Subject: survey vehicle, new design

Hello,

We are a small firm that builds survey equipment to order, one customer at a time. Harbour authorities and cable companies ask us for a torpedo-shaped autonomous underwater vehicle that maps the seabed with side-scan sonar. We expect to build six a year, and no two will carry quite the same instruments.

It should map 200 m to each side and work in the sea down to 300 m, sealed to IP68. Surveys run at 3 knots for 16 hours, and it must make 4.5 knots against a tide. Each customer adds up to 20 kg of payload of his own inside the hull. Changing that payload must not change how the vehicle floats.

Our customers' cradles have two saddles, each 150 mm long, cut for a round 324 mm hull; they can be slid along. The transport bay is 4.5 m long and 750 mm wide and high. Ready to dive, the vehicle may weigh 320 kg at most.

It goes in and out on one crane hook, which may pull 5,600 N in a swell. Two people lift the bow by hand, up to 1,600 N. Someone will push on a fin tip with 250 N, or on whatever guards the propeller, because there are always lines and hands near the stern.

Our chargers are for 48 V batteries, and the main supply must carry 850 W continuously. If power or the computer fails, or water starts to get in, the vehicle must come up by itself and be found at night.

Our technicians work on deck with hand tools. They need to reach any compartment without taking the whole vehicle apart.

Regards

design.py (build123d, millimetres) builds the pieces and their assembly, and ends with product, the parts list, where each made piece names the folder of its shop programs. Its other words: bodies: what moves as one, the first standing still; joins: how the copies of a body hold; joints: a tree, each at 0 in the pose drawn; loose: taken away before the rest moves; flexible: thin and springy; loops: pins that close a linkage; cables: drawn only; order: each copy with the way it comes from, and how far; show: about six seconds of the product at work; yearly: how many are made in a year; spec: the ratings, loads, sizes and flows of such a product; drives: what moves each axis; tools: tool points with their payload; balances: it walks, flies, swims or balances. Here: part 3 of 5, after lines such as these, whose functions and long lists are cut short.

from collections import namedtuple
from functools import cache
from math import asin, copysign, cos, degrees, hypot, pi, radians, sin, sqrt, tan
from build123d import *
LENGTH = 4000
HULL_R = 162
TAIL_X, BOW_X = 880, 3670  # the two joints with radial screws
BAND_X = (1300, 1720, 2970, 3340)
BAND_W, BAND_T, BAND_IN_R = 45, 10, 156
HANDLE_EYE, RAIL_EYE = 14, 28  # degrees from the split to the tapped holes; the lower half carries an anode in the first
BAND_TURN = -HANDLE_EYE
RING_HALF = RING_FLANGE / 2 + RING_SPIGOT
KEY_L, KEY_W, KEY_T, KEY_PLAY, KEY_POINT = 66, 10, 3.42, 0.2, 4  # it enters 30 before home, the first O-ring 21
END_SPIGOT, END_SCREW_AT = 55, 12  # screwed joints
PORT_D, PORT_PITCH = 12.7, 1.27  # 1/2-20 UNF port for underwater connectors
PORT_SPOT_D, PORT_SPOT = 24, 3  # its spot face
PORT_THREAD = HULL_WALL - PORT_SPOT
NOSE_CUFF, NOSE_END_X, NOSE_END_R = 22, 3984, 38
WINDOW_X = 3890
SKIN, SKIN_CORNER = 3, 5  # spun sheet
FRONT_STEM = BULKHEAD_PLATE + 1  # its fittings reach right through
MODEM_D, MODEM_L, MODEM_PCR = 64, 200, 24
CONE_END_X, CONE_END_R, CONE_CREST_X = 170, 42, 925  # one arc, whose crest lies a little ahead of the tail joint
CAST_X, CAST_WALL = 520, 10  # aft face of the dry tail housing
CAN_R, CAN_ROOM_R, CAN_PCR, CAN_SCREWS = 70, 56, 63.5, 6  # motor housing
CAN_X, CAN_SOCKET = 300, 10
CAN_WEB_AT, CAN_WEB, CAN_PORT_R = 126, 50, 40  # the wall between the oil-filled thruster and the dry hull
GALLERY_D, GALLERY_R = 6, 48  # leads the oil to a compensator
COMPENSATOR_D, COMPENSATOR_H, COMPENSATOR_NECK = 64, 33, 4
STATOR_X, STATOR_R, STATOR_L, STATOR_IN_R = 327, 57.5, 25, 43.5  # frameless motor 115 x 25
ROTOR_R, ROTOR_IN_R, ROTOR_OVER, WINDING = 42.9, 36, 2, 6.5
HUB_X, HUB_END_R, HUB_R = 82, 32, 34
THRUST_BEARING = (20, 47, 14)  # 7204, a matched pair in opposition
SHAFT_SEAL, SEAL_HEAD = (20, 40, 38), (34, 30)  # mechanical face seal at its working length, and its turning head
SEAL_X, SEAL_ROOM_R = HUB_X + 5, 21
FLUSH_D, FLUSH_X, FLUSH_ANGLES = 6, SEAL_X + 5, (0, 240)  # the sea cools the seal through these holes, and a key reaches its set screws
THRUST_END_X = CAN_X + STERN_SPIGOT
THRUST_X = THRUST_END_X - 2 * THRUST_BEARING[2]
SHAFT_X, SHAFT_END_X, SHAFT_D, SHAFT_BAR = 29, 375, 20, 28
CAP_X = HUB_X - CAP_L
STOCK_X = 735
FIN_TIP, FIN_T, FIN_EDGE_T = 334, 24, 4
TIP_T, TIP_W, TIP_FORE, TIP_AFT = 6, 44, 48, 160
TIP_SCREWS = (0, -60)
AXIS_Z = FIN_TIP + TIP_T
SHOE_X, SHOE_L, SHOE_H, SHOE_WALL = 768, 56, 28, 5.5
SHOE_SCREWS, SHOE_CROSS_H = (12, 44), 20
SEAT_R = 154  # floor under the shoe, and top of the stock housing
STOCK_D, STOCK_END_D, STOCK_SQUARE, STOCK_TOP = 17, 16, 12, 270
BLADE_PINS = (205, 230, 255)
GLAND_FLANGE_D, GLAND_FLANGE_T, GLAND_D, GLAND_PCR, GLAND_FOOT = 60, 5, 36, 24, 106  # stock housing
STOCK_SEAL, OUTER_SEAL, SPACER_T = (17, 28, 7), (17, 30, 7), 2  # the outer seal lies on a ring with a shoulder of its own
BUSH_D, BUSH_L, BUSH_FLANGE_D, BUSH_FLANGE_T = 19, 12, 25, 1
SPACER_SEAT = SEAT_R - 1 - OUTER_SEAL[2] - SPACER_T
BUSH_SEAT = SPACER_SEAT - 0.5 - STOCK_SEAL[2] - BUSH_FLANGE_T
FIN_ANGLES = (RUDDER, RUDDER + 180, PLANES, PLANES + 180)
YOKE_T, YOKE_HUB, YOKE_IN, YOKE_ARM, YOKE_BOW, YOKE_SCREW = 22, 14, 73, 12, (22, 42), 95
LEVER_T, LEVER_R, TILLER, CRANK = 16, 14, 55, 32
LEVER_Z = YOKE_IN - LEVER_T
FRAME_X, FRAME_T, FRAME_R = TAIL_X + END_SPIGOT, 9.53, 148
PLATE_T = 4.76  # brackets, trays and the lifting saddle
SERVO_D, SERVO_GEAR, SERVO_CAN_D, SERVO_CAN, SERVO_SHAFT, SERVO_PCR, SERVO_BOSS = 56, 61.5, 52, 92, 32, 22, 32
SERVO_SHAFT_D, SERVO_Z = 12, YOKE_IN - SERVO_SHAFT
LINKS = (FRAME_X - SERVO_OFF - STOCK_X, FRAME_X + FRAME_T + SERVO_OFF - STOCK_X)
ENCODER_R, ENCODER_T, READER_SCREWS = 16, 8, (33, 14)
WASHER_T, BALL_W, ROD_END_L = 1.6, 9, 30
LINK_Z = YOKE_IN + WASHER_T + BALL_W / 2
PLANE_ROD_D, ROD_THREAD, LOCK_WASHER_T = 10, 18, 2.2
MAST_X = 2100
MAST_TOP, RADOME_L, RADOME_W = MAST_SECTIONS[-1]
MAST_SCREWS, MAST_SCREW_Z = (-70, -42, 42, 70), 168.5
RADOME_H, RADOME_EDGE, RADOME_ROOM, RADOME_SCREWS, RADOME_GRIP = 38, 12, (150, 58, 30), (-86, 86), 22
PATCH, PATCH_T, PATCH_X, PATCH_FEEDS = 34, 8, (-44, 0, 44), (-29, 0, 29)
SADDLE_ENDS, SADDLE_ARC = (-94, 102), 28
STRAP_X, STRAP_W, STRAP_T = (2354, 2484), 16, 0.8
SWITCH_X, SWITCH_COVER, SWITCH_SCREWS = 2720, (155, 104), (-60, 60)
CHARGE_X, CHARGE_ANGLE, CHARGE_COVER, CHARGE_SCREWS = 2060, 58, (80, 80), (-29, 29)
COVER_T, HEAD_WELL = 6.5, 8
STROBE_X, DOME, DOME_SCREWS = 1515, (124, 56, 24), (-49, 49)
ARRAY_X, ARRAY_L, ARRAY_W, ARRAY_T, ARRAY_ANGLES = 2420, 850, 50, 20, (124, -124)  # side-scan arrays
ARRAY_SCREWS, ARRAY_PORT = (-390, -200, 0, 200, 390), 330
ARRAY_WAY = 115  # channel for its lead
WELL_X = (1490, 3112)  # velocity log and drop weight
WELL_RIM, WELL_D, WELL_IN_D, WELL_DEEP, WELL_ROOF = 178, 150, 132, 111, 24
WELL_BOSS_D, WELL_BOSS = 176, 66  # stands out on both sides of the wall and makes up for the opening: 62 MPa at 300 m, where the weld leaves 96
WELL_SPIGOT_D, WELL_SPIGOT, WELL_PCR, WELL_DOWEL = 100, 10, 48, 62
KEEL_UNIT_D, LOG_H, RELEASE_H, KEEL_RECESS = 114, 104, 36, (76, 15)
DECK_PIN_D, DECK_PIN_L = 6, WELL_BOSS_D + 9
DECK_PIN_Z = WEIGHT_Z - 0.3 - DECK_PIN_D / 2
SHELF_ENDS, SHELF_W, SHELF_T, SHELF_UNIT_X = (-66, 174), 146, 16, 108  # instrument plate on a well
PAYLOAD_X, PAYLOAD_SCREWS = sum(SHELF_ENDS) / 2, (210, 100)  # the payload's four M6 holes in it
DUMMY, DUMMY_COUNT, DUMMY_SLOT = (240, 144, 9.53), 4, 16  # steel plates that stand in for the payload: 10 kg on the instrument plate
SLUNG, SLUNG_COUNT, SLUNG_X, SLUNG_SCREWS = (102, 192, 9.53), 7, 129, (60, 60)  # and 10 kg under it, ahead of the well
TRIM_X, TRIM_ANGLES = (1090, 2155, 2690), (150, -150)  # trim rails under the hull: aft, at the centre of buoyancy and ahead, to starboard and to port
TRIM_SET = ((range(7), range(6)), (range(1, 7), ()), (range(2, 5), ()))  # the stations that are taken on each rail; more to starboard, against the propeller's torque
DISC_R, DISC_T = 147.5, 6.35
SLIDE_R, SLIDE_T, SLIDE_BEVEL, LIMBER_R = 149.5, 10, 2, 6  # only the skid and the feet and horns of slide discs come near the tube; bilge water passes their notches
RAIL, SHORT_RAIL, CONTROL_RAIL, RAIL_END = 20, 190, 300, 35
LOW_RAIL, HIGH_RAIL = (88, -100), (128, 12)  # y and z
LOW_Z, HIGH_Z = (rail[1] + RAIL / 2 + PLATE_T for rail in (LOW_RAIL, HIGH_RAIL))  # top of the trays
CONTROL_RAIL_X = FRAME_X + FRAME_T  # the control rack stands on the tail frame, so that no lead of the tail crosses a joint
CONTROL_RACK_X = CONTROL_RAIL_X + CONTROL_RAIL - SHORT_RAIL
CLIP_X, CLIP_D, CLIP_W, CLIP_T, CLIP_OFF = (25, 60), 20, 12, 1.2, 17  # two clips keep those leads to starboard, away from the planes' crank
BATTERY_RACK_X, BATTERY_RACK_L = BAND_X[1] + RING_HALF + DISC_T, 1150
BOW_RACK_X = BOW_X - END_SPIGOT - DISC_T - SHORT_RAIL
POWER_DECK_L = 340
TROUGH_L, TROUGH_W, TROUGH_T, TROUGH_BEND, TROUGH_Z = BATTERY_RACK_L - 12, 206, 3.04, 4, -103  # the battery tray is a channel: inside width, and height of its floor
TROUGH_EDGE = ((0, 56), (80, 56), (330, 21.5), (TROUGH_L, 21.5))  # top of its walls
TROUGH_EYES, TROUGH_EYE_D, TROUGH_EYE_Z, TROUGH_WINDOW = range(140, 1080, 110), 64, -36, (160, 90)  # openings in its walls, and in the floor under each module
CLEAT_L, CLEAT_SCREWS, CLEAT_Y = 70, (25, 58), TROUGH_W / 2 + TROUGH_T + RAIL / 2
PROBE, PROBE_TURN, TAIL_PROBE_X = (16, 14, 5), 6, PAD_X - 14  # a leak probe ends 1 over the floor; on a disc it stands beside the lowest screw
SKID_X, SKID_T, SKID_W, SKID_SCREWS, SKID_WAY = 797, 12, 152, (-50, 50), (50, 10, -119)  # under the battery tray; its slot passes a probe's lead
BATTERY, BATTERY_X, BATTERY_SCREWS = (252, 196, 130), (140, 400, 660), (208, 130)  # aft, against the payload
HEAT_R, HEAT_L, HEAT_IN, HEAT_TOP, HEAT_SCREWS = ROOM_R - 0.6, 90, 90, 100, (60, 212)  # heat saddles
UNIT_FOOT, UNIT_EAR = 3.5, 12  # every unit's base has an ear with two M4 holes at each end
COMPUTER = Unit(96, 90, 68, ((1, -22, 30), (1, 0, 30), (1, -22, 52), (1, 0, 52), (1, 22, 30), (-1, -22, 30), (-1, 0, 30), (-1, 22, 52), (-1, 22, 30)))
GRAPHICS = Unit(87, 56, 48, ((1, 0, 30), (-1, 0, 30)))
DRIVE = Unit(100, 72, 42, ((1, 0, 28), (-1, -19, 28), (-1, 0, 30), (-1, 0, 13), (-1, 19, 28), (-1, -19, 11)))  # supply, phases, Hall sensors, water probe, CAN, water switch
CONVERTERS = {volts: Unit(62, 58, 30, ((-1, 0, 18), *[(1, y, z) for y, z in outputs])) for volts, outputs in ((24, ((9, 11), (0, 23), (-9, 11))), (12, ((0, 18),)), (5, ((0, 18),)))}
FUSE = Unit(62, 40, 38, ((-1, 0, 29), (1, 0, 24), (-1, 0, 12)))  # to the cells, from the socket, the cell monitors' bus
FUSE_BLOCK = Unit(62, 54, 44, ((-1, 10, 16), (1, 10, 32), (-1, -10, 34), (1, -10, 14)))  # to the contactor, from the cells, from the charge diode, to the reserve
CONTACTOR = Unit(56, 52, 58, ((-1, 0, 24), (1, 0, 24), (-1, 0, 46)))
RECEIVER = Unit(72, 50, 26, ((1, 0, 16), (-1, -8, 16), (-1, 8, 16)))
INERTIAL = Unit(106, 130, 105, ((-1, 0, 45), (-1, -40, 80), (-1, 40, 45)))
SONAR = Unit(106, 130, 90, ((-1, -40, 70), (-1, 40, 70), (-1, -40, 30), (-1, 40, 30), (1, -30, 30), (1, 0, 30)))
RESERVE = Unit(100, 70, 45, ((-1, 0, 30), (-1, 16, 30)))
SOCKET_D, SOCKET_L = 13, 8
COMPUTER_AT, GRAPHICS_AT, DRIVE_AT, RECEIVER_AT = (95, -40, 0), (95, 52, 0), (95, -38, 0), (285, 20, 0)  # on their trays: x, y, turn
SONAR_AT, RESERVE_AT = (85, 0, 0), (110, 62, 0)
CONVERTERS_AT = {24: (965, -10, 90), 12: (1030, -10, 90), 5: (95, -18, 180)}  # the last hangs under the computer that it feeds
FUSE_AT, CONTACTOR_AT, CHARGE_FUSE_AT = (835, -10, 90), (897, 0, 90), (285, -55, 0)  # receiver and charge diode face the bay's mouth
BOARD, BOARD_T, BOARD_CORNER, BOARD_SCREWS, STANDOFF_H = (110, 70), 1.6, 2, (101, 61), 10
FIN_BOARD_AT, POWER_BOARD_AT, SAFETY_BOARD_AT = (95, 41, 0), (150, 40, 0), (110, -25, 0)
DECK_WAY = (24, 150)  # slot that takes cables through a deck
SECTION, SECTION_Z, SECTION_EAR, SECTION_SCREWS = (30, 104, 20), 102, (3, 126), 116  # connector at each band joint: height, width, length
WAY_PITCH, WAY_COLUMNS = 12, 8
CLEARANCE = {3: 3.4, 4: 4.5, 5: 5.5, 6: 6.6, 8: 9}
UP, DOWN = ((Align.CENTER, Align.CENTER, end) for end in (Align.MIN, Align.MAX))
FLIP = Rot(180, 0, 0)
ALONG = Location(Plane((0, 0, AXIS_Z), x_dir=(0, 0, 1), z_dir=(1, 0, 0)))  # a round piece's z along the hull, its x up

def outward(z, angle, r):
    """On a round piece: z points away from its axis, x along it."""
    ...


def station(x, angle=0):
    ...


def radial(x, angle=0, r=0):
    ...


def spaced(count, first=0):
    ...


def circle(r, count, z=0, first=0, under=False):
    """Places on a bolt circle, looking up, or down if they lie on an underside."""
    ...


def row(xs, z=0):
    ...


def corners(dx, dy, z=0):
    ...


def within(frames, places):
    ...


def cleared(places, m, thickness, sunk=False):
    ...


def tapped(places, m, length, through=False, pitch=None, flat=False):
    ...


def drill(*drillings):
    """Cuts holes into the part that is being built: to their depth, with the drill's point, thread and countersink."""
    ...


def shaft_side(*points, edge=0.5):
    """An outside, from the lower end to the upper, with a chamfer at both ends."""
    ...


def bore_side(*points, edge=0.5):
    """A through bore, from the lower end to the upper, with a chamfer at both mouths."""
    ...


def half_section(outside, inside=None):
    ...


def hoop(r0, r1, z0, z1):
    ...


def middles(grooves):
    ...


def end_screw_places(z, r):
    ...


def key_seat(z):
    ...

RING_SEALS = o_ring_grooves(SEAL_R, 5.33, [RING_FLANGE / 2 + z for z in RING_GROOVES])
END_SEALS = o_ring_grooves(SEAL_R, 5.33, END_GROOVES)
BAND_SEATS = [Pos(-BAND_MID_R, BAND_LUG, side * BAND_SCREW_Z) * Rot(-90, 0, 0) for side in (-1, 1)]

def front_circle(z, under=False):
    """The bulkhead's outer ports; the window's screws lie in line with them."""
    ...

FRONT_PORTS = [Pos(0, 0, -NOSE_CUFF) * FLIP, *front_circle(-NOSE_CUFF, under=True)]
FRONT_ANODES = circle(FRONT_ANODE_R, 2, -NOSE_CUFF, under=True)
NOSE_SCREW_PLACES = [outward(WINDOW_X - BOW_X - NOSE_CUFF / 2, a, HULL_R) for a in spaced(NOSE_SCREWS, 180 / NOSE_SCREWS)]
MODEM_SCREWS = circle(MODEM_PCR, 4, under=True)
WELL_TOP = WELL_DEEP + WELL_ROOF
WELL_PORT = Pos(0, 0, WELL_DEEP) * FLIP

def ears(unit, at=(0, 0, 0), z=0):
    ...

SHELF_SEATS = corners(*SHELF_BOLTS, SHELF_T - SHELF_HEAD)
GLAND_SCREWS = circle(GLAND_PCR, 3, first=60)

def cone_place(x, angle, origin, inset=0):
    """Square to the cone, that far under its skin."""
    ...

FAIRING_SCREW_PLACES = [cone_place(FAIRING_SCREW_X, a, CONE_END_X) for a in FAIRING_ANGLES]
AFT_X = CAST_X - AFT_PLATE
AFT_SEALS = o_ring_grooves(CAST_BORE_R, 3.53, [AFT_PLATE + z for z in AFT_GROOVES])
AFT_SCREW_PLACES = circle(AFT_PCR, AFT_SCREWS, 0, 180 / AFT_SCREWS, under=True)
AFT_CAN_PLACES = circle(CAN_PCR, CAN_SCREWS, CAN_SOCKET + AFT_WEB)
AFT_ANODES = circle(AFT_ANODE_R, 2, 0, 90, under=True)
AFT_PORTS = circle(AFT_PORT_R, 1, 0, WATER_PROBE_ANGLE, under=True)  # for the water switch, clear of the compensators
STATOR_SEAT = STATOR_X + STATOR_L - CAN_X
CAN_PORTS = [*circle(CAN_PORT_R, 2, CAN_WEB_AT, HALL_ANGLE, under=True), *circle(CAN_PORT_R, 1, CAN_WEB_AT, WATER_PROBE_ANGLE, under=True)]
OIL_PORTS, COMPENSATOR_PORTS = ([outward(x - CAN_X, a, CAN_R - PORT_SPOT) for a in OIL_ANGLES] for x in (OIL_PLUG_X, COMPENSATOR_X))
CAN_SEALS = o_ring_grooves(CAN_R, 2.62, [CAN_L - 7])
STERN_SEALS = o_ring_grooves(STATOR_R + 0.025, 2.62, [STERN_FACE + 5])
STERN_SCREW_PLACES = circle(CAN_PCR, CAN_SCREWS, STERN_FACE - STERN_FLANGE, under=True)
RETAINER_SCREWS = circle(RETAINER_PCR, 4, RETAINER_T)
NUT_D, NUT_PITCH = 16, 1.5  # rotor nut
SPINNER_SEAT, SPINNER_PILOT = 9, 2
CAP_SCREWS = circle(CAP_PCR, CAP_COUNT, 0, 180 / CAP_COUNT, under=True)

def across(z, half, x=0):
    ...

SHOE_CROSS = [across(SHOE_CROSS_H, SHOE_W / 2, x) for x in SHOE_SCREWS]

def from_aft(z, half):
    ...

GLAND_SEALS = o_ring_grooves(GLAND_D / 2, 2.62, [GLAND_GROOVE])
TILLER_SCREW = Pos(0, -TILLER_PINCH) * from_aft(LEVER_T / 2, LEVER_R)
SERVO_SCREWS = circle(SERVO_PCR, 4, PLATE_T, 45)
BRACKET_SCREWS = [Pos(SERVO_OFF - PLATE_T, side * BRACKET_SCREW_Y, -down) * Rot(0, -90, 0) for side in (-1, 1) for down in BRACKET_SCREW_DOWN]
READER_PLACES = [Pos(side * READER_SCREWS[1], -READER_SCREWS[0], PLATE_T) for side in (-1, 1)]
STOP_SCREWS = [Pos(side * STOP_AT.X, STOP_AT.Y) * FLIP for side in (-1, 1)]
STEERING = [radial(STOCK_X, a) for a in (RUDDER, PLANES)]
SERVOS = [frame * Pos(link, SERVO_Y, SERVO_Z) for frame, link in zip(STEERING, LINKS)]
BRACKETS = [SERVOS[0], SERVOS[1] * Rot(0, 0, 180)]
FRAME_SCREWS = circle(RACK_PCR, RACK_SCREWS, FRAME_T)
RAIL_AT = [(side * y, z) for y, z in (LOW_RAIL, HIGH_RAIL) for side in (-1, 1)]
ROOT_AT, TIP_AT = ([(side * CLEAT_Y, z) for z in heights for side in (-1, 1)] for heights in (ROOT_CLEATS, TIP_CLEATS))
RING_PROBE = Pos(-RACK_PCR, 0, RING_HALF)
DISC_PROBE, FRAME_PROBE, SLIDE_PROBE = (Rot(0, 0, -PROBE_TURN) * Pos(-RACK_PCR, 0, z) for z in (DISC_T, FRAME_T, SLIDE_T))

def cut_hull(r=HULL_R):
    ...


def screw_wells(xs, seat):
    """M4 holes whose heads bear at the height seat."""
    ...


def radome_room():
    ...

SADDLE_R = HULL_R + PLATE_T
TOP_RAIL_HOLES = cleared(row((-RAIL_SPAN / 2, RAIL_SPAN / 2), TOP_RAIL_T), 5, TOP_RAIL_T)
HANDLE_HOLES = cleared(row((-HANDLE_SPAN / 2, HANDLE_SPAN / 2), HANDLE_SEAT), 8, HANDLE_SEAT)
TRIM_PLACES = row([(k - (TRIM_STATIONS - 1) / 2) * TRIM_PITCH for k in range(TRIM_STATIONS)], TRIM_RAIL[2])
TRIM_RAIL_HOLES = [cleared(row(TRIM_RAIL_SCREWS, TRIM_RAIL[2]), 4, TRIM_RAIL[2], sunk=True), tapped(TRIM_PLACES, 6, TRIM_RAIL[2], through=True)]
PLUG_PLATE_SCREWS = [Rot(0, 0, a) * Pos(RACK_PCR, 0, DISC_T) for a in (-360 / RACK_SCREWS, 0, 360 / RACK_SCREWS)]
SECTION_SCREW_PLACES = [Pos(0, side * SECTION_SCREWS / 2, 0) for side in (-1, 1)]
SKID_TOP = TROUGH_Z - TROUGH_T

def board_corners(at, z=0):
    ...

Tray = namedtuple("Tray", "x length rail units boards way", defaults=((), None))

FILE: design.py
TRAYS = {
    "drive shelf": Tray(CONTROL_RACK_X, SHORT_RAIL, LOW_RAIL, [(DRIVE, DRIVE_AT)], [FIN_BOARD_AT]),
    "computer deck": Tray(CONTROL_RACK_X, SHORT_RAIL, HIGH_RAIL, [(COMPUTER, COMPUTER_AT), (GRAPHICS, GRAPHICS_AT), (CONVERTERS[5], CONVERTERS_AT[5])], (), 20),
    "power deck": Tray(BATTERY_RACK_X + BATTERY_RACK_L - POWER_DECK_L, POWER_DECK_L, (CLEAT_Y, HIGH_RAIL[1]), [(RECEIVER, RECEIVER_AT), (FUSE, CHARGE_FUSE_AT)], [POWER_BOARD_AT], 55),
    "reserve shelf": Tray(BOW_RACK_X, SHORT_RAIL, LOW_RAIL, [(SONAR, SONAR_AT)], (), 168),
    "safety deck": Tray(BOW_RACK_X, SHORT_RAIL, HIGH_RAIL, [(RESERVE, RESERVE_AT)], [SAFETY_BOARD_AT]),
}
HEAT_SCREW_PLACES = within([Pos(SHORT_RAIL / 2, 0, -PLATE_T)], [place * FLIP for place in corners(*HEAT_SCREWS)])


def tray_screws(tray):
    return within([Pos(tray.length / 2, 0, 0)], corners(tray.length - 2 * RAIL_END, 2 * tray.rail[0]))


def tray_holes(name):
    tray = TRAYS[name]
    holes = [cleared(tray_screws(tray), 5, PLATE_T, sunk=True),
             tapped([place for unit, at in tray.units for place in ears(unit, at)], 4, PLATE_T, through=True),
             tapped([place for at in tray.boards for place in board_corners(at)], 3, PLATE_T, through=True),
             cleared(HEAT_SCREW_PLACES * (name == "computer deck"), 5, PLATE_T)]
    return [hole for hole in holes if hole.places]


def make_tray(name):
    tray = TRAYS[name]
    with BuildPart() as part:
        with BuildSketch():
            with Locations((tray.length / 2, 0)):
                RectangleRounded(tray.length - 4, 2 * tray.rail[0] + RAIL, 4)
            if tray.way:
                with Locations((tray.way, 0)):
                    SlotOverall(DECK_WAY[1], DECK_WAY[0], rotation=90, mode=Mode.SUBTRACT)
        extrude(amount=-PLATE_T)
        drill(*tray_holes(name))
    return part.part


def make_drive_shelf():
    return make_tray("drive shelf")


def make_computer_deck():
    return make_tray("computer deck")


def make_power_deck():
    return make_tray("power deck")


def make_reserve_shelf():
    return make_tray("reserve shelf")


def make_safety_deck():
    return make_tray("safety deck")


# The battery tray's z counts from the hull's axis.
FLOOR_UNITS = {"Main fuse": (FUSE_BLOCK, FUSE_AT), "Contactor": (CONTACTOR, CONTACTOR_AT), **{f"Converter {volts} V": (CONVERTERS[volts], CONVERTERS_AT[volts]) for volts in (24, 12)}}
CLEATS = [*[Pos(0, y, z) for y, z in ROOT_AT], *[Pos(BATTERY_RACK_L, y, z) * Rot(0, 0, 180) for y, z in TIP_AT], *[Pos(BATTERY_RACK_L - POWER_DECK_L, y, z) for y, z in TIP_AT[2:]]]
CLEAT_SCREW_PLACES = [Pos(x, 0, z) * Rot(copysign(90, y), 0, 0) * Pos(0, 0, -TROUGH_W / 2) for x, y, z in (place.position for place in within(CLEATS, row(CLEAT_SCREWS)))]
BATTERY_SCREW_PLACES = within(row(BATTERY_X, TROUGH_Z - TROUGH_T), [place * FLIP for place in corners(*BATTERY_SCREWS)])
SKID_SCREW_PLACES = [Pos(SKID_X, y, TROUGH_Z) for y in SKID_SCREWS]
TROUGH_FLOOR_HOLES = [cleared(BATTERY_SCREW_PLACES, 6, TROUGH_T), cleared(SKID_SCREW_PLACES, 5, TROUGH_T)]
TROUGH_THREADS = tapped([place for unit, at in FLOOR_UNITS.values() for place in ears(unit, at, TROUGH_Z)], 4, TROUGH_T, through=True)


def trough_side():
    with BuildSketch() as side:
        Polygon((0, SKID_TOP), (TROUGH_L, SKID_TOP), *TROUGH_EDGE[::-1], align=None)
        with Locations(*[(x, TROUGH_EYE_Z) for x in TROUGH_EYES]):
            Circle(TROUGH_EYE_D / 2, mode=Mode.SUBTRACT)
    return side.sketch


def trough_windows():
    with BuildSketch() as windows:
        with Locations(*row(BATTERY_X)):
            RectangleRounded(*TROUGH_WINDOW, 20)
    return windows.sketch


def make_battery_tray():
    """The rack's beam: it carries the modules low in the hull, and stands free of its ring while the bay slides over it."""
    with BuildPart() as tray:
        with BuildSketch(Plane.YZ):
            with Locations((0, TROUGH_Z + HULL_R)):
                RectangleRounded(TROUGH_W + 2 * TROUGH_T, 2 * (HULL_R + TROUGH_T), TROUGH_BEND + TROUGH_T)
                RectangleRounded(TROUGH_W, 2 * HULL_R, TROUGH_BEND, mode=Mode.SUBTRACT)
        extrude(amount=TROUGH_L)
        extrude(Plane.XZ * trough_side(), TROUGH_W, both=True, mode=Mode.INTERSECT)
        extrude(trough_windows(), -HULL_R, mode=Mode.SUBTRACT)
        drill(cleared(CLEAT_SCREW_PLACES, 6, TROUGH_T), *TROUGH_FLOOR_HOLES, TROUGH_THREADS)
    return tray.part


HEAT_HOLES = [tapped([Pos(side * HEAT_SCREWS[0] / 2, HEAT_SCREWS[1] / 2, HIGH_Z) * FLIP for side in (-1, 1)], 5, 13)]


@cache
def make_heat_saddle():
    """Leads the computers' heat from their deck to the hull, through gap-filling paste; z counts from the hull's axis."""
    with BuildPart() as saddle:
        Cylinder(HEAT_R, HEAT_L, rotation=(0, 90, 0))
        with Locations((0, HEAT_IN, HIGH_Z)):
            Box(HEAT_L, HEAT_R, HEAT_TOP - HIGH_Z, align=(Align.CENTER, Align.MIN, Align.MIN), mode=Mode.INTERSECT)
        drill(*HEAT_HOLES)
    return saddle.part


@cache
def make_board():
    """The power, fin and safety boards share one outline."""
    with BuildPart() as board:
        with BuildSketch():
            RectangleRounded(*BOARD, BOARD_CORNER)
            with Locations(*corners(*BOARD_SCREWS)):
                Circle(1.6, mode=Mode.SUBTRACT)
        extrude(amount=BOARD_T)
    return board.part

# ================================================================ standard parts

HEADS = {"ISO4762": {3: (5.5, 3, 2.5), 4: (7, 4, 3), 5: (8.5, 5, 4), 6: (10, 6, 5)}, "ISO7380": {4: (7.6, 2.2, 2.5), 5: (9.5, 2.75, 3), 6: (10.5, 3.3, 4), 8: (14, 4.4, 5)},
         "ISO10642": {3: (6.72, 1.86, 2), 4: (8.96, 2.48, 2.5), 5: (11.2, 3.1, 3), 6: (13.44, 3.72, 4)}, "ISO4026": {4: (4, 0, 2), 8: (8, 0, 4)}}  # head's diameter, height, key
SCREWS = {
    "Band screw": ("ISO4762", 5, 25), "Joint screw": ("ISO10642", 6, 20), "Skin screw": ("ISO7380", 4, 12), "Bulkhead screw": ("ISO4762", 6, 35),
    "Housing screw": ("ISO4762", 5, 20), "Retainer screw": ("ISO10642", 4, 12), "Cap screw": ("ISO10642", 4, 25), "Propeller screw": ("ISO4762", 6, 35),
    "Gland screw": ("ISO10642", 4, 12), "Shoe screw": ("ISO4762", 6, 16), "Fin screw": ("ISO7380", 5, 35), "Tip screw": ("ISO10642", 4, 16),
    "Link screw": ("ISO4762", 6, 25), "Servo screw": ("ISO10642", 5, 12), "Bracket screw": ("ISO4762", 5, 12), "Frame screw": ("ISO4762", 5, 20),
    "Reader screw": ("ISO4762", 3, 12), "Crank set screw": ("ISO4026", 8, 10), "Plate screw": ("ISO4762", 6, 20), "Fitting screw": ("ISO4762", 4, 12),
    "Cover screw": ("ISO10642", 4, 12), "Radome screw": ("ISO4762", 4, 30), "Handle screw": ("ISO7380", 8, 25), "Array screw": ("ISO4762", 4, 20),
    "Well screw": ("ISO4762", 5, 35), "Unit screw": ("ISO4762", 4, 8), "Instrument screw": ("ISO4762", 4, 12), "Tray screw": ("ISO10642", 5, 16), "Trim screw": ("ISO10642", 6, 20),
    "Rail screw": ("ISO10642", 6, 20), "Rack screw": ("ISO4762", 5, 16), "Battery screw": ("ISO4762", 6, 12), "Board screw": ("ISO4762", 3, 6),
    "Probe screw": ("ISO4762", 5, 10), "Anode screw": ("ISO4762", 6, 25), "Post screw": ("ISO4762", 6, 120), "Modem screw": ("ISO4762", 4, 20),
    "Saddle screw": ("ISO4762", 5, 16), "Top rail screw": ("ISO7380", 5, 12), "Lifting screw": ("ISO10642", 5, 10), "Stop screw": ("ISO10642", 6, 16), "Skid screw": ("ISO7380", 5, 16),
    "Key screw": ("ISO10642", 3, 10), "Band anode screw": ("ISO7380", 8, 16), "Seal set screw": ("ISO4026", 4, 6), "Yoke screw": ("ISO4762", 5, 20), "Tiller screw": ("ISO4762", 5, 25),
    "Payload screw": ("ISO4762", 6, 50), "Slung weight screw": ("ISO4762", 6, 80), "Plug plate screw": ("ISO4762", 5, 16), "Section screw": ("ISO4762", 4, 10),
    "Cleat screw": ("ISO7380", 6, 16), "Trim rail screw": ("ISO10642", 4, 16), "Window screw": ("ISO7380", 4, 12), "Clip screw": ("ISO7380", 5, 12), "Foot probe screw": ("ISO4762", 5, 16),
}
O_RINGS = {  # AS568 number, bore and cord as sold, and the bore as stretched into its groove
    "Joint O-ring": (379, 278.77, 5.33, 291.5), "Bulkhead O-ring": (264, 190.09, 3.53, 194), "Motor O-ring": (160, 133.02, 2.62, 135.5),
    "Stern O-ring": (156, 107.62, 2.62, 110.7), "Gland O-ring": (124, 31.42, 2.62, 31.8),
}


@cache
def make_screw(standard, m, length):
    head, high, key = HEADS[standard][m]
    top = {"ISO4762": [(m / 2, 0), (head / 2, 0), (head / 2, 0.9 * high), (0.45 * head, high)],
           "ISO7380": [(m / 2, 0), (head / 2, 0), (head / 2, 0.15 * high), (0.42 * head, 0.55 * high), (0.62 * key, high)],
           "ISO10642": [(m / 2, -high), (head / 2, 0)], "ISO4026": [(m / 2, 0)]}[standard]
    with BuildPart() as screw:
        revolve(half_section([(0.4 * m, -length), (m / 2, 0.1 * m - length), *top]), Axis.Z)
        with BuildSketch(Plane.XY.offset(top[-1][1])):
            RegularPolygon(key / 2, 6, major_radius=False)
        extrude(amount=-0.55 * (high or m), mode=Mode.SUBTRACT)
    return screw.part


@cache
def make_o_ring(cord, bore):
    with BuildPart() as ring:
        Torus((bore + cord) / 2, cord / 2)
    return ring.part


@cache
def make_pin(d, length, bore=0):
    """A dowel, or with a bore a spring pin."""
    with BuildPart() as pin:
        revolve(half_section(shaft_side((d / 2, 0), (d / 2, length), edge=0.1 * d), bore and [(bore / 2, 0), (bore / 2, length)]), Axis.Z)
    return pin.part


@cache
def make_sleeve(bore, outside, z0, z1):
    """Washers, inserts, anodes."""
    with BuildPart() as sleeve:
        revolve(hoop(bore / 2, outside / 2, z0, z1), Axis.Z)
    return sleeve.part


@cache
def make_bearing_ring(size, outer):
    bore, outside, width = size
    third = (outside - bore) / 6
    r0, r1 = (bore / 2 + third + 0.03, outside / 2) if outer else (bore / 2, bore / 2 + third)
    with BuildPart() as ring:
        revolve(half_section(shaft_side((r1, 0), (r1, width), edge=0.3), bore_side((r0, 0), (r0, width), edge=0.3)), Axis.Z)
    return ring.part


@cache
def make_nut(m, flats, height):
    with BuildPart() as nut:
        with BuildSketch():
            RegularPolygon(flats / 2, 6, major_radius=False)
            Circle(m / 2, mode=Mode.SUBTRACT)
        extrude(amount=height)
    return nut.part


def make_lock_nut():
    with BuildPart() as nut:
        add(make_nut(NUT_D, 24, 14.8))
        revolve(hoop(NUT_D / 2, 11.3, 14.8, 19.6), Axis.Z)  # holds the nylon ring
    return nut.part


def make_key(key):
    with BuildPart() as part:
        with BuildSketch():
            SlotOverall(key[1], key[0])
        extrude(amount=key[0])
    return part.part


@cache
def make_bush():
    with BuildPart() as bush:
        low = BUSH_FLANGE_T - BUSH_L
        outside = [(BUSH_D / 2 - 0.3, low), (BUSH_D / 2, low + 0.8), (BUSH_D / 2, 0), (BUSH_FLANGE_D / 2, 0), (BUSH_FLANGE_D / 2, BUSH_FLANGE_T)]
        revolve(half_section(outside, [(STOCK_D / 2 + 0.015, low), (STOCK_D / 2 + 0.015, BUSH_FLANGE_T)]), Axis.Z)
    return bush.part


@cache
def make_rotary_seal(size):
    """Its open side, at +z, faces the sea."""
    r, h, w = size[0] / 2, (size[1] - size[0]) / 2, size[2]
    case = [(r + a * h, b * w) for a, b in ((0.93, 0), (1, 0.1), (1, 0.9), (0.93, 1), (0.76, 1), (0.72, 0.28))]
    lip = [(r + a * w, b * w) for a, b in ((0.3, 0.28), (0.3, 0.95), (0.2, 0.95), (-0.03, 0.72), (0.2, 0.28), (0.22, 0))]
    with BuildPart() as seal:
        with BuildSketch(Plane.XZ):
            Polygon(*case, *lip, align=None)
        revolve(axis=Axis.Z)
    return seal.part


SEAL_SET_SCREWS = [outward(FLUSH_X - SEAL_X, a, SEAL_HEAD[0] / 2) for a in FLUSH_ANGLES]


def make_seal_head():
    """The face seal's turning half: springs and a static O-ring in a collar, and the carbon ring."""
    (d, length), r = SEAL_HEAD, SHAFT_SEAL[0] / 2 + 0.02
    with BuildPart() as head:
        revolve(half_section(shaft_side((d / 2, 0), (d / 2, length - 4, 0.5), (r + 4, length - 4), (r + 4, length)), bore_side((r, 0), (r, length))), Axis.Z)
        with Locations(*SEAL_SET_SCREWS):
            Cylinder(2, d / 2 - r + 1, align=DOWN, mode=Mode.SUBTRACT)
    return head.part


def make_seal_seat():
    """Silicon carbide in a rubber cup."""
    (bore, d, length), start = SHAFT_SEAL, SEAL_HEAD[1]
    with BuildPart() as seat:
        revolve(half_section(shaft_side((d / 2, start), (d / 2, length)), [(bore / 2 + 0.5, start), (bore / 2 + 0.5, length)]), Axis.Z)
    return seat.part


def make_deck_pin():
    """A sprung ball behind its point keeps it in; the ball is not drawn"""
    r = DECK_PIN_D / 2
    with BuildPart() as pin:
        revolve(half_section(shaft_side((r, -DECK_PIN_L), (r, 0), (5, 0), (5, 12), (9, 15), (9, 20), edge=1)), Axis.Z)
    return pin.part


STANDOFF_STUD = 4.5


@cache
def make_standoff():
    with BuildPart() as standoff:
        with BuildSketch():
            RegularPolygon(2.75, 6, major_radius=False)
        extrude(amount=STANDOFF_H)
        Cylinder(1.5, STANDOFF_STUD, align=DOWN)
        with Locations((0, 0, STANDOFF_H)):
            Cylinder(1.5, 7, align=DOWN, mode=Mode.SUBTRACT)
    return standoff.part


@cache
def make_rod_end():
    """Its eye lies about z, and its shank points along +x."""
    with BuildPart() as end:
        Cylinder(9, 6.75)
        with BuildSketch(Plane.YZ.offset(ROD_END_L)):
            RegularPolygon(5.5, 6, major_radius=False)
        extrude(amount=-5)
        with BuildSketch(Plane.YZ.offset(7.7)):
            Circle(5)
        extrude(amount=ROD_END_L - 12.7)
        with BuildSketch(Plane.YZ.offset(ROD_END_L)):
            Circle(3)
        extrude(amount=-12, mode=Mode.SUBTRACT)
        Sphere(6.38, mode=Mode.SUBTRACT)
    return end.part


@cache
def make_rod_end_ball():
    with BuildPart() as ball:
        Sphere(6.35)
        Box(13, 13, BALL_W, mode=Mode.INTERSECT)
        Hole(3)
    return ball.part


def make_threaded_rod(length):
    with BuildPart() as rod:
        Cylinder(3, length, align=DOWN)
    return rod.part


@cache
def make_strap():
    """A T-bolt band clamp, as it lies round hull and saddle; its bolt is on the port side."""
    with BuildPart() as strap:
        with BuildSketch() as loop:
            for more, mode in ((STRAP_T, Mode.ADD), (0, Mode.SUBTRACT)):
                r, top, edge = HULL_R + more, SADDLE_R + more, SADDLE_ARC / 2
                leave = 90 - degrees(asin(r / top)) + edge
                with BuildLine():
                    over = CenterArc((0, 0), top, -edge, 2 * edge)
                    under = CenterArc((0, 0), r, leave, 360 - 2 * leave)
                    Line(over @ 1, under @ 0)
                    Line(under @ 1, over @ 0)
                make_face(mode=mode)
        extrude(amount=STRAP_W / 2, both=True)
        with Locations(outward(0, -62, HULL_R + 6.5)):
            with Locations((0, -22), (0, 22)):
                Box(STRAP_W, 12, 12.6)
            Cylinder(3, 76, rotation=(90, 0, 0))
            Box(STRAP_W, 56, 4, align=DOWN)
        with Locations(outward(0, -62, HULL_R - 2)):
            Box(STRAP_W, 56, 5, align=UP)
        Cylinder(HULL_R, 2 * STRAP_W, mode=Mode.SUBTRACT)
    return strap.part


# ================================================================ motors and encoders

WINDING_R = (STATOR_IN_R + 1.3, STATOR_R - 2.8)
LEAD_R, LEAD_L, WINDING_TOP = sum(WINDING_R) / 2, 15, STATOR_L + WINDING


def make_stator_stack():
    with BuildPart() as stack:
        revolve(hoop(STATOR_IN_R, STATOR_R, 0, STATOR_L), Axis.Z)
        with PolarLocations(STATOR_IN_R, 24):
            Box(2.4, 1.2, STATOR_L, align=UP, mode=Mode.SUBTRACT)
    return stack.part


def make_stator_windings():
    with BuildPart() as windings:
        for z in (-WINDING, STATOR_L):
            revolve(hoop(*WINDING_R, z, z + WINDING), Axis.Z)
        chamfer(windings.edges().group_by(Axis.Z)[0] + windings.edges().group_by(Axis.Z)[-1], 2)
    return windings.part


def make_stator_leads():
    """Hall sensor board and the first length of the three phases."""
    with BuildPart() as leads:
        revolve(hoop(LEAD_R - 3, LEAD_R + 2, WINDING_TOP, WINDING_TOP + 1.2), Axis.Z)
        with Locations(*[Rot(0, 0, a) * Pos(LEAD_R, 0, WINDING_TOP) for a in (176, 180, 184)]):
            Cylinder(1.3, LEAD_L, align=UP)
        with Locations((LEAD_R - 0.5, 0, WINDING_TOP)):
            Box(4, 8, 6, align=UP)
    return leads.part


def make_oil():
    with BuildPart() as oil:
        revolve(hoop(0, CAN_ROOM_R, STATOR_SEAT, CAN_WEB_AT), Axis.Z)
        Cylinder(WINDING_R[1], SHAFT_END_X + 1 - CAN_X, align=UP, mode=Mode.SUBTRACT)
        with Locations(*CAN_PORTS):
            Cylinder(10, PENETRATOR_H, align=UP, mode=Mode.SUBTRACT)
            with Locations((0, 0, PENETRATOR_H)):
                Cylinder(14.5, CAN_WEB_AT, align=UP, mode=Mode.SUBTRACT)
    return oil.part


def make_rotor():
    with BuildPart() as rotor:
        revolve(hoop(ROTOR_IN_R, ROTOR_R, -ROTOR_OVER, STATOR_L + ROTOR_OVER), Axis.Z)
        with PolarLocations(ROTOR_R, 28):
            Box(7.5, 0.5, 4 * STATOR_L, mode=Mode.SUBTRACT)
    return rotor.part


SERVO_TAGS = (SERVO_CAN_D * 0.33, -SERVO_GEAR - SERVO_CAN - 3.5)


@cache
def make_servo_case():
    with BuildPart() as case:
        Cylinder(SERVO_D / 2, SERVO_GEAR, align=DOWN)
        Cylinder(SERVO_CAN_D / 2, SERVO_GEAR + SERVO_CAN, align=DOWN)
        Cylinder(SERVO_BOSS / 2, 4, align=UP)
        with Locations(*row((-SERVO_TAGS[0], SERVO_TAGS[0]), SERVO_TAGS[1])):
            Box(0.5, 4.7, 7)
        with PolarLocations(SERVO_PCR, 4, 45):
            Hole(2.5, 10)
        Hole(SERVO_SHAFT_D / 2 + 0.1, 10)
    return case.part


@cache
def make_servo_shaft():
    with BuildPart() as shaft:
        revolve(half_section(shaft_side((SERVO_SHAFT_D / 2 - 0.01, -10), (SERVO_SHAFT_D / 2 - 0.01, SERVO_SHAFT), edge=0.4)), Axis.Z)
        with Locations((0, -11, SERVO_SHAFT)):
            Box(12, 12, 25, align=DOWN, mode=Mode.SUBTRACT)  # the flat
    return shaft.part


READER = (35, 25)


@cache
def make_encoder_reader():
    with BuildPart() as reader:
        with BuildSketch(Plane.XY.offset(PLATE_T)):
            with Locations((0, -ENCODER_R - 0.3 - READER[1] / 2)):
                RectangleRounded(*READER, 1.5)
        extrude(amount=ENCODER_T)
        with Locations(*READER_PLACES):
            Hole(CLEARANCE[3] / 2)
    return reader.part


# ================================================================ instruments, connectors and electrics

PORT_FITTINGS = {  # the head above the port's face, as (radius, height) steps; each has its own face seal
    "Penetrator": ((10, 6), (6, 13)), "Strobe": ((10, 6), (8, 19)), "Main switch": ((10, 5),), "Charge socket": ((10, 5.5),),
    "Wet connector": ((10, 6), (9, 13)), "Motor feed-through": ((10, 6), (8, 13)), "Water probe": ((10, 6), (5, 20)), "Oil plug": ((10, 6),), "Water switch": ((10, 6), (5, 20)),
    "Bulkhead connector": ((10, 8), (7.7, 18)), "Pressure sensor": ((10, 10),), "Vacuum plug": ((10, 6), (8, 16)), "Relief valve": ((10, 6), (9, 24)), "Depth switch": ((10, 8), (9, 40)),
}
PLUG_L = 36
CHARGE_HEAD = PORT_FITTINGS["Charge socket"][-1][1]
CHARGE_MOUTH_D, CHARGE_MOUTH_L = 10, 5  # the socket's contacts lie in the floor of this mouth
CHARGE_PLUG_D, CHARGE_PLUG_RIM_D, CHARGE_PLUG_RIM_T = CHARGE_MOUTH_D + 0.4, 22, 1.8  # blanking plug under the charge cover
STEMS = {**dict.fromkeys(PORT_FITTINGS, PORT_THREAD), **dict.fromkeys(list(PORT_FITTINGS)[-5:], FRONT_STEM)}  # the last five stand in the front bulkhead


@cache
def make_port_fitting(name):
    with BuildPart() as fitting:
        Cylinder(PORT_D / 2, STEMS[name], align=DOWN)
        for r, height in PORT_FITTINGS[name]:
            Cylinder(r, height, align=UP)
        with BuildSketch():  # spanner flats
            Circle(12)
            RegularPolygon(9, 6, major_radius=False, mode=Mode.SUBTRACT)
        extrude(amount=PORT_FITTINGS[name][0][1], mode=Mode.SUBTRACT)
    return fitting.part


def make_charge_socket():
    with BuildPart() as fitting:
        add(make_port_fitting("Charge socket"))
        with Locations((0, 0, CHARGE_HEAD)):
            Hole(CHARGE_MOUTH_D / 2, CHARGE_MOUTH_L)
    return fitting.part


def make_charge_plug():
    """Keeps the sea off the socket's contacts. The cover holds it in; its rim overhangs the socket for a fingernail."""
    shank, rim = CHARGE_PLUG_D / 2, CHARGE_PLUG_RIM_D / 2
    with BuildPart() as plug:
        revolve(half_section(shaft_side((shank, -CHARGE_MOUTH_L), (shank, 0), (rim, 0), (rim, CHARGE_PLUG_RIM_T))), Axis.Z)
    return plug.part


@cache
def make_compensator():
    """A spring and the sea press its rolling diaphragm on the oil, which comes through the stem."""
    top = COMPENSATOR_NECK + COMPENSATOR_H
    with BuildPart() as compensator:
        revolve(half_section(shaft_side((PORT_D / 2, -PORT_THREAD), (PORT_D / 2, 0), (10, 0), (10, COMPENSATOR_NECK), (COMPENSATOR_D / 2, COMPENSATOR_NECK, 1), (COMPENSATOR_D / 2, top, 2), (2, top), (2, top + 5))), Axis.Z)
        Cylinder(GALLERY_D / 2, PORT_THREAD, align=DOWN, mode=Mode.SUBTRACT)
        with Locations(*circle(COMPENSATOR_D / 3, 4, top)):
            Hole(2.5, 4)  # let the sea in, and take a pin spanner
    return compensator.part


@cache
def make_connector_plug():
    with BuildPart() as plug:
        revolve(half_section([(11, -10), (11, 14), (8, 16), (8, 26), (4.5, PLUG_L)], [(7.5, -10), (7.5, 0), (0, 0), (0, PLUG_L)]), Axis.Z)
    return plug.part


MODEM_TAIL = 30


def make_modem():
    with BuildPart() as modem:
        with BuildSketch(Plane.XZ):
            with BuildLine():
                head = RadiusArc((MODEM_D / 2, NOSE_END_X + 1 - LENGTH + MODEM_L), (0, MODEM_L), -41.6)
                Polyline(head @ 1, (0, -MODEM_TAIL), (5, -MODEM_TAIL), (11, -16), (11, 0), (MODEM_D / 2, 0), head @ 0)
            make_face()
        revolve(axis=Axis.Z)
        with Locations(*MODEM_SCREWS):
            Hole(2, 10)
    return modem.part


KEEL_GRIP = 25
PENETRATOR_H = PORT_FITTINGS["Penetrator"][-1][1]
WET_R, WET_H = PORT_FITTINGS["Wet connector"][-1]
WET_LEAD_Z = WET_H - 3.5  # the lead leaves its plug sideways


def make_keel_unit(height, beams):
    """Hangs under a well's roof, with connector and lead in its recess: the velocity log with four beam faces, or the release magnet."""
    with BuildPart() as unit:
        Cylinder(KEEL_UNIT_D / 2, height, align=DOWN)
        chamfer(unit.edges().group_by(Axis.Z)[0], 2)
        Hole(KEEL_RECESS[0] / 2, KEEL_RECESS[1])
        with PolarLocations(WELL_PCR, 4, 45):
            Hole(CLEARANCE[5] / 2)
            with Locations((0, 0, -KEEL_GRIP)):
                Cylinder(5, height, align=DOWN, mode=Mode.SUBTRACT)
        for a in spaced(beams):
            with Locations(Rot(0, 0, a) * Pos(30, 0, 3 - height) * Rot(0, -15, 0)):
                Cylinder(19, 20, align=DOWN, mode=Mode.SUBTRACT)
    return unit.part


ARRAY_SEAT = HULL_R + 14.5


@cache
def make_sonar_array():
    with BuildPart() as array:
        with BuildSketch(Plane.XZ):
            Polygon((-ARRAY_L / 2, HULL_R - 4), (ARRAY_L / 2, HULL_R - 4), (ARRAY_L / 2, HULL_R + 4), (ARRAY_L / 2 - 25, HULL_R + ARRAY_T), (25 - ARRAY_L / 2, HULL_R + ARRAY_T), (-ARRAY_L / 2, HULL_R + 4), align=None)
        extrude(amount=ARRAY_W / 2, both=True)
        cut_hull()
        with Locations(*row([x - ARRAY_X for x in STRAP_X])):
            Cylinder(HULL_R + STRAP_T + 1, STRAP_W + 4, rotation=(0, 90, 0), mode=Mode.SUBTRACT)
        with BuildSketch():
            with Locations((ARRAY_PORT + (PORT_SPOT_D / 2 - ARRAY_WAY) / 2, 0)):
                SlotOverall(ARRAY_WAY + PORT_SPOT_D / 2, PORT_SPOT_D)
        extrude(amount=HULL_R - PORT_SPOT + WET_H + 2, mode=Mode.SUBTRACT)
        screw_wells(ARRAY_SCREWS, ARRAY_SEAT)
    return array.part


@cache
def make_unit(unit, cards=0, fins=0):
    """A boxed unit on a base with ears; a computer shows its cards, a hot unit its cooling fins."""
    with BuildPart() as box:
        with BuildSketch():
            RectangleRounded(unit.length + 2 * UNIT_EAR, unit.width, 3)
            with Locations(*ears(unit)):
                Circle(CLEARANCE[4] / 2, mode=Mode.SUBTRACT)
        extrude(amount=UNIT_FOOT)
        with BuildSketch():
            RectangleRounded(unit.length, unit.width - 2, 3)
        extrude(amount=unit.height)
        for k in range(cards):  # PC/104 cards lie 15.24 apart
            with Locations(*[(0, side * unit.width / 2, UNIT_FOOT + 7.6 + 15.24 * k) for side in (-1, 1)]):
                Box(unit.length - 16, 20, 13.6, mode=Mode.SUBTRACT)
        if fins:
            with Locations((0, 0, unit.height)):
                with GridLocations(0, (unit.width - 8) / fins, 1, fins):
                    Box(unit.length, 4, 8, align=DOWN, mode=Mode.SUBTRACT)
        with Locations(*[Pos(end * unit.length / 2, y, z) * Rot(0, end * 90, 0) for end, y, z in unit.sockets]):
            Cylinder(SOCKET_D / 2, SOCKET_L, align=UP)
    return box.part


BATTERY_SOCKETS = ((-90, 50), (90, 50), (-90, -50), (90, -50))  # power and the cell monitor's CAN bus, each wired through


@cache
def make_battery_module():
    with BuildPart() as module:
        Box(*BATTERY, align=UP)
        fillet(module.edges().filter_by(Axis.X).group_by(Axis.Z)[-1], 8)
        with Locations(*[(x, y, BATTERY[2]) for x, y in BATTERY_SOCKETS]):
            Cylinder(9, SOCKET_L, align=UP)
        with Locations((0, 0, BATTERY[2])):
            Box(40, 110, 12, align=DOWN, mode=Mode.SUBTRACT)  # grip
        with Locations(*corners(*BATTERY_SCREWS)):
            Hole(3, 10)
    return module.part


@cache
def make_section_connector():
    """A feed-through block with a keyed, latching plug for each lead on both faces; its ears lie on z = 0."""
    with BuildPart() as connector:
        Box(*SECTION)
        Box(SECTION[0], SECTION_EAR[1], SECTION_EAR[0], align=UP)
        with Locations(*SECTION_SCREW_PLACES):
            Hole(CLEARANCE[4] / 2)
        with GridLocations(WAY_PITCH, WAY_PITCH, 2, WAY_COLUMNS):
            Box(WAY_PITCH - 1.5, WAY_PITCH - 1.5, SECTION[2] + 2 * SOCKET_L)
    return connector.part


@cache
def make_leak_probe():
    """Its sponge is at -x; its two leads at +x are wired through, so that probes chain in parallel."""
    with BuildPart() as probe:
        Box(*PROBE, align=UP)
        Hole(CLEARANCE[5] / 2)
    return probe.part


CLIP_Z = CLIP_D / 2 + CLIP_T


@cache
def make_cable_clip():
    with BuildPart() as clip:
        with BuildSketch(Plane.YZ):
            with Locations((-CLIP_W / 2, 0)):
                Rectangle(CLIP_OFF + CLIP_W / 2, 2 * CLIP_T, align=Align.MIN)
            with Locations((CLIP_OFF, CLIP_Z)):
                Circle(CLIP_Z)
                Circle(CLIP_D / 2, mode=Mode.SUBTRACT)
        extrude(amount=CLIP_W / 2, both=True)
        Hole(CLEARANCE[5] / 2)
    return clip.part


@cache
def make_patch_antenna():
    with BuildPart() as patch:
        with BuildSketch():
            RectangleRounded(PATCH, PATCH, 4)
        extrude(amount=-PATCH_T)
    return patch.part


def make_potting():
    with BuildPart() as potting:
        extrude(radome_room(), RADOME_ROOM[2] - PATCH_T)
        with Locations(*row(PATCH_FEEDS)):
            Hole(1.3)  # where the leads lie
    return potting.part


# ================================================================ where the copies stand

def level(x, z=0):
    return Pos(x, 0, AXIS_Z + z)


def on_tray(tray, at=(0, 0, 0)):
    return level(tray.x, tray.rail[1] + RAIL / 2 + PLATE_T) * Pos(*at[:2]) * Rot(0, 0, at[2])


def raised(places, z):
    return [place * Pos(0, 0, z) for place in places]


JOINTS = [station(x) for x in BAND_X]
RINGS = [JOINTS[k] for k in (0, 1, 3)]
PLUG_PLATES = [joint * side * Pos(0, 0, RING_HALF) for joint, side in zip(JOINTS, (Pos(), FLIP) * 2)]
SECTIONS = within(PLUG_PLATES, [Pos(SECTION_Z, 0, DISC_T)])
HALF_BANDS = [station(x, BAND_TURN + half) for x in BAND_X for half in (0, 180)]
TAIL, FRONT = station(TAIL_X), station(BOW_X) * FLIP
NOSE, MODEM = station(WINDOW_X) * FLIP, station(LENGTH - MODEM_L)
FINS = [radial(STOCK_X, a) for a in FIN_ANGLES]
SHOES = [radial(SHOE_X, a, SEAT_R) for a in FIN_ANGLES]
TILLER_BALLS = [frame * Pos(0, TILLER, LINK_Z) for frame in STEERING]
CRANK_BALLS = [ball * Pos(link, 0, 0) for ball, link in zip(TILLER_BALLS, LINKS)]
BALLS = [ball for pair in zip(TILLER_BALLS, CRANK_BALLS) for ball in pair]
ROD_ENDS = [ball * Rot(0, 0, 180 * (k % 2)) for k, ball in enumerate(BALLS)]
CRANKS = raised(SERVOS, LEVER_Z - SERVO_Z)
WELLS = [level(x, -WELL_RIM) for x in WELL_X]
SHELVES = raised(WELLS, WELL_TOP)
PAYLOAD, SLUNG_PAYLOAD = SHELVES[1] * Pos(PAYLOAD_X, 0, SHELF_T), SHELVES[1] * Pos(SLUNG_X, 0, 0) * FLIP
DECK_PIN = WELLS[1] * outward(DECK_PIN_Z, 90, WELL_BOSS_D / 2)
BATTERY_TRAY = level(BATTERY_RACK_X)
BATTERY_DISC, BOW_DISC = station(BATTERY_RACK_X - DISC_T), station(BOW_RACK_X + SHORT_RAIL + DISC_T) * FLIP
CONTROL_SLIDE, BATTERY_SLIDE = (station(x + SLIDE_T) * FLIP for x in (CONTROL_RAIL_X + CONTROL_RAIL, BATTERY_RACK_X + BATTERY_RACK_L))
BOW_SLIDE = station(BOW_RACK_X - SLIDE_T)
CONTROL_RAILS, BOW_RAILS = ([level(x, z) * Pos(0, y) for y, z in RAIL_AT] for x in (CONTROL_RAIL_X, BOW_RACK_X))
DRIVE_SHELF, COMPUTER_DECK, POWER_DECK, RESERVE_SHELF, SAFETY_DECK = TRAYS.values()
UNITS = {
    "Thruster drive": (DRIVE, on_tray(DRIVE_SHELF, DRIVE_AT)), "Stack computer": (COMPUTER, on_tray(COMPUTER_DECK, COMPUTER_AT)), "Graphics module": (GRAPHICS, on_tray(COMPUTER_DECK, GRAPHICS_AT)),
    **{name: (unit, BATTERY_TRAY * Pos(x, y, TROUGH_Z) * Rot(0, 0, turn)) for name, (unit, (x, y, turn)) in FLOOR_UNITS.items()},
    "Converter 5 V": (CONVERTERS[5], on_tray(COMPUTER_DECK, CONVERTERS_AT[5]) * Pos(0, 0, -PLATE_T) * FLIP), "Satellite receiver": (RECEIVER, on_tray(POWER_DECK, RECEIVER_AT)),
    "Charge fuse": (FUSE, on_tray(POWER_DECK, CHARGE_FUSE_AT)), "Reserve battery": (RESERVE, on_tray(SAFETY_DECK, RESERVE_AT)),
    "Sonar processor": (SONAR, on_tray(RESERVE_SHELF, SONAR_AT)), "Inertial unit": (INERTIAL, SHELVES[0] * Pos(SHELF_UNIT_X, 0, SHELF_T)),
}
UNIT_SCREWS = [frame * place for unit, frame in UNITS.values() for place in ears(unit, z=UNIT_FOOT)]
BOARDS = {name: on_tray(tray, tray.boards[0]) * Pos(0, 0, STANDOFF_H) for name, tray in (("fin", DRIVE_SHELF), ("power", POWER_DECK), ("safety", SAFETY_DECK))}
MAST, RADOME = radial(MAST_X), radial(MAST_X, 0, MAST_TOP)
SWITCH, CHARGE, STROBE = radial(SWITCH_X), radial(CHARGE_X, CHARGE_ANGLE), radial(STROBE_X)
ARRAYS = [radial(ARRAY_X, a) for a in ARRAY_ANGLES]
TOP_RAIL, HANDLE = (radial((BAND_X[k] + BAND_X[k + 1]) / 2, BAND_TURN + eye, BAND_IN_R + BAND_T) for k, eye in ((0, RAIL_EYE), (2, HANDLE_EYE)))
PORT = Pos(0, 0, HULL_R - PORT_SPOT)
FRONT_FITTINGS = within([FRONT], FRONT_PORTS)
ANODE_T, BAND_ANODE = 12, (44, 10)
TRIM_RAILS = [radial(x, a, HULL_R) for x in TRIM_X for a in TRIM_ANGLES]

AT = {
    "Half band": [band * Rot(0, 0, 90) * Rot(0, 90, 0) for band in HALF_BANDS],
    "Joint O-ring": [*within([TAIL], middles(END_SEALS)), *within([*within(RINGS, [Pos(), FLIP]), JOINTS[2]], middles(RING_SEALS)), *within([FRONT], middles(END_SEALS))],
    "Bulkhead O-ring": within([station(AFT_X)], middles(AFT_SEALS)),
    "Motor O-ring": within([station(CAN_X)], middles(CAN_SEALS)),
    "Stern O-ring": within([station(HUB_X)], middles(STERN_SEALS)),
    "Gland O-ring": within(FINS, middles(GLAND_SEALS)),
    "Ring key": within(JOINTS, [key_seat(0)]),
    "Key screw": within(JOINTS, [key_seat(0) * Pos(0, 0, KEY_T)]),
    "Band anode": within(HALF_BANDS[1::2], [outward(0, HANDLE_EYE, BAND_IN_R + BAND_T)]),
    "Plug plate screw": within(PLUG_PLATES, PLUG_PLATE_SCREWS),
    "Section screw": raised(within(SECTIONS, SECTION_SCREW_PLACES), SECTION_EAR[0]),
    "Well dowel": within(SHELVES, [Pos(WELL_DOWEL, 0, -9)]),
    "Stop post": within(SERVOS, [place * FLIP * Pos(0, 0, PLATE_T) for place in STOP_SCREWS]),
    "Stop screw": within(SERVOS, STOP_SCREWS),
    "Blade pin": within(FINS, [across(z, -FIN_T / 2) for z in BLADE_PINS]),
    "Yoke screw": within(FINS, [from_aft(YOKE_SCREW, YOKE_HUB)]),
    "Tiller screw": within(raised(STEERING, LEVER_Z), [TILLER_SCREW]),

    "Bush": within(FINS, [Pos(0, 0, BUSH_SEAT), Pos(0, 0, GLAND_FOOT) * FLIP]),
    "Stock seal": raised(FINS, BUSH_SEAT + BUSH_FLANGE_T),
    "Seal spacer": raised(FINS, SPACER_SEAT),
    "Outer stock seal": raised(FINS, SPACER_SEAT + SPACER_T),
    "Seal set screw": raised(within([station(SEAL_X)], SEAL_SET_SCREWS), (SHAFT_D - SEAL_HEAD[0]) / 2 + SCREWS["Seal set screw"][2]),
    "Motor feed-through": within([station(CAN_X)], CAN_PORTS[:2]),
    "Water probe": within([station(CAN_X)], CAN_PORTS[2:]),
    "Water switch": within([station(AFT_X)], AFT_PORTS),
    "Oil plug": within([station(CAN_X)], OIL_PORTS),
    "Compensator": within([station(CAN_X)], COMPENSATOR_PORTS),
    "Thrust bearing": [station(THRUST_X + k * THRUST_BEARING[2]) for k in (0, 1)],
    "Link washer": raised(BALLS, -BALL_W / 2 - WASHER_T),
    "Lock washer": [*raised(BALLS, BALL_W / 2), station(SPINNER_SEAT) * FLIP],
    "Link nut": within(ROD_ENDS, [Pos(ROD_END_L, 0, 0) * Rot(0, 90, 0)]),
    "Penetrator": [MAST * PORT],
    "Wet connector": [*within(ARRAYS, [Pos(ARRAY_PORT, 0, 0) * PORT]), *within(WELLS, [WELL_PORT])],
    "Payload weight": [PAYLOAD * Pos(0, 0, k * DUMMY[2]) for k in range(DUMMY_COUNT)],
    "Payload screw": within([PAYLOAD], corners(*PAYLOAD_SCREWS, DUMMY_COUNT * DUMMY[2])),
    "Slung weight": [SLUNG_PAYLOAD * Pos(0, 0, k * SLUNG[2]) for k in range(SLUNG_COUNT)],
    "Slung weight screw": within([SLUNG_PAYLOAD], corners(*SLUNG_SCREWS, SLUNG_COUNT * SLUNG[2])),
    "Bulkhead connector": [FRONT_FITTINGS[k] for k in (5, 1, 2)],
    "Connector plug": raised([FRONT_FITTINGS[k] for k in (5, 1, 2)], PORT_FITTINGS["Bulkhead connector"][-1][1]),
    "Anode": [*within([station(AFT_X)], AFT_ANODES), *within([FRONT], FRONT_ANODES)],
    "Leak probe": [  # on the floor of every bay, at the end to which its water would trim the vehicle: tail, control, navigation, both ends of the battery bay, payload, bow
        ALONG * cone_place(TAIL_PROBE_X, 180, 0, CAST_WALL + 0.24) * FLIP * Rot(0, 0, -90), station(FRAME_X) * FRAME_PROBE, JOINTS[0] * RING_PROBE,
        BATTERY_DISC * DISC_PROBE, BATTERY_SLIDE * SLIDE_PROBE, JOINTS[3] * FLIP * RING_PROBE, BOW_DISC * DISC_PROBE],
    "Cable clip": within(CONTROL_RAILS[:1], row(CLIP_X, RAIL / 2)),
    "Trim rail": TRIM_RAILS,
    "Trim rail screw": within(TRIM_RAILS, TRIM_RAIL_HOLES[0].places),
    "Trim weight": [rail * TRIM_PLACES[k] for rail, taken in zip(TRIM_RAILS, sum(TRIM_SET, ())) for k in taken],
    "Window screw": within([NOSE], front_circle(SKIN)),
    "Standoff": raised(within(BOARDS.values(), corners(*BOARD_SCREWS)), -STANDOFF_H),
    "Insert": within([RADOME], row(RADOME_SCREWS)),
    "Band screw": within(HALF_BANDS, BAND_SEATS),
    "Joint screw": within([TAIL, FRONT], end_screw_places(END_SCREW_AT, HULL_R)),
    "Skin screw": [*within([station(CONE_END_X)], FAIRING_SCREW_PLACES), *within([NOSE], NOSE_SCREW_PLACES)],
    "Bulkhead screw": within([station(AFT_X)], AFT_SCREW_PLACES),
    "Housing screw": [*within([station(HUB_X)], STERN_SCREW_PLACES), *within([station(AFT_X)], AFT_CAN_PLACES)],
    "Retainer screw": within([station(THRUST_END_X)], RETAINER_SCREWS),
    "Cap screw": within([station(CAP_X)], CAP_SCREWS),
    "Propeller screw": [station(SPINNER_SEAT - LOCK_WASHER_T) * FLIP],
    "Gland screw": within(raised(FINS, SEAT_R), GLAND_SCREWS),
    "Shoe screw": within(SHOES, row(SHOE_SCREWS, SHOE_WALL)),
    "Fin screw": within(SHOES, SHOE_CROSS),
    "Tip screw": within(FINS, row(TIP_SCREWS, FIN_TIP + TIP_T)),
    "Link screw": raised(BALLS, BALL_W / 2 + LOCK_WASHER_T),
    "Servo screw": within(BRACKETS, SERVO_SCREWS),
    "Bracket screw": within(BRACKETS, BRACKET_SCREWS),
    "Frame screw": within([station(FRAME_X)], FRAME_SCREWS),
    "Reader screw": raised(within(SERVOS, READER_PLACES), ENCODER_T),
    "Crank set screw": within(CRANKS, [across(LEVER_T / 2, 15)]),
    "Plate screw": within(SHELVES, SHELF_SEATS),
    "Fitting screw": [*within([MAST], row(MAST_SCREWS, MAST_SCREW_Z)), *within([STROBE], row(DOME_SCREWS, HULL_R + COVER_T))],
    "Cover screw": [*within([SWITCH], row(SWITCH_SCREWS, HULL_R + COVER_T)), *within([CHARGE], row(CHARGE_SCREWS, HULL_R + COVER_T))],
    "Radome screw": within([RADOME], row(RADOME_SCREWS, RADOME_GRIP)),
    "Top rail screw": within([TOP_RAIL], TOP_RAIL_HOLES.places),
    "Handle washer": within([HANDLE], HANDLE_HOLES.places),
    "Handle screw": raised(within([HANDLE], HANDLE_HOLES.places), WASHER_T),
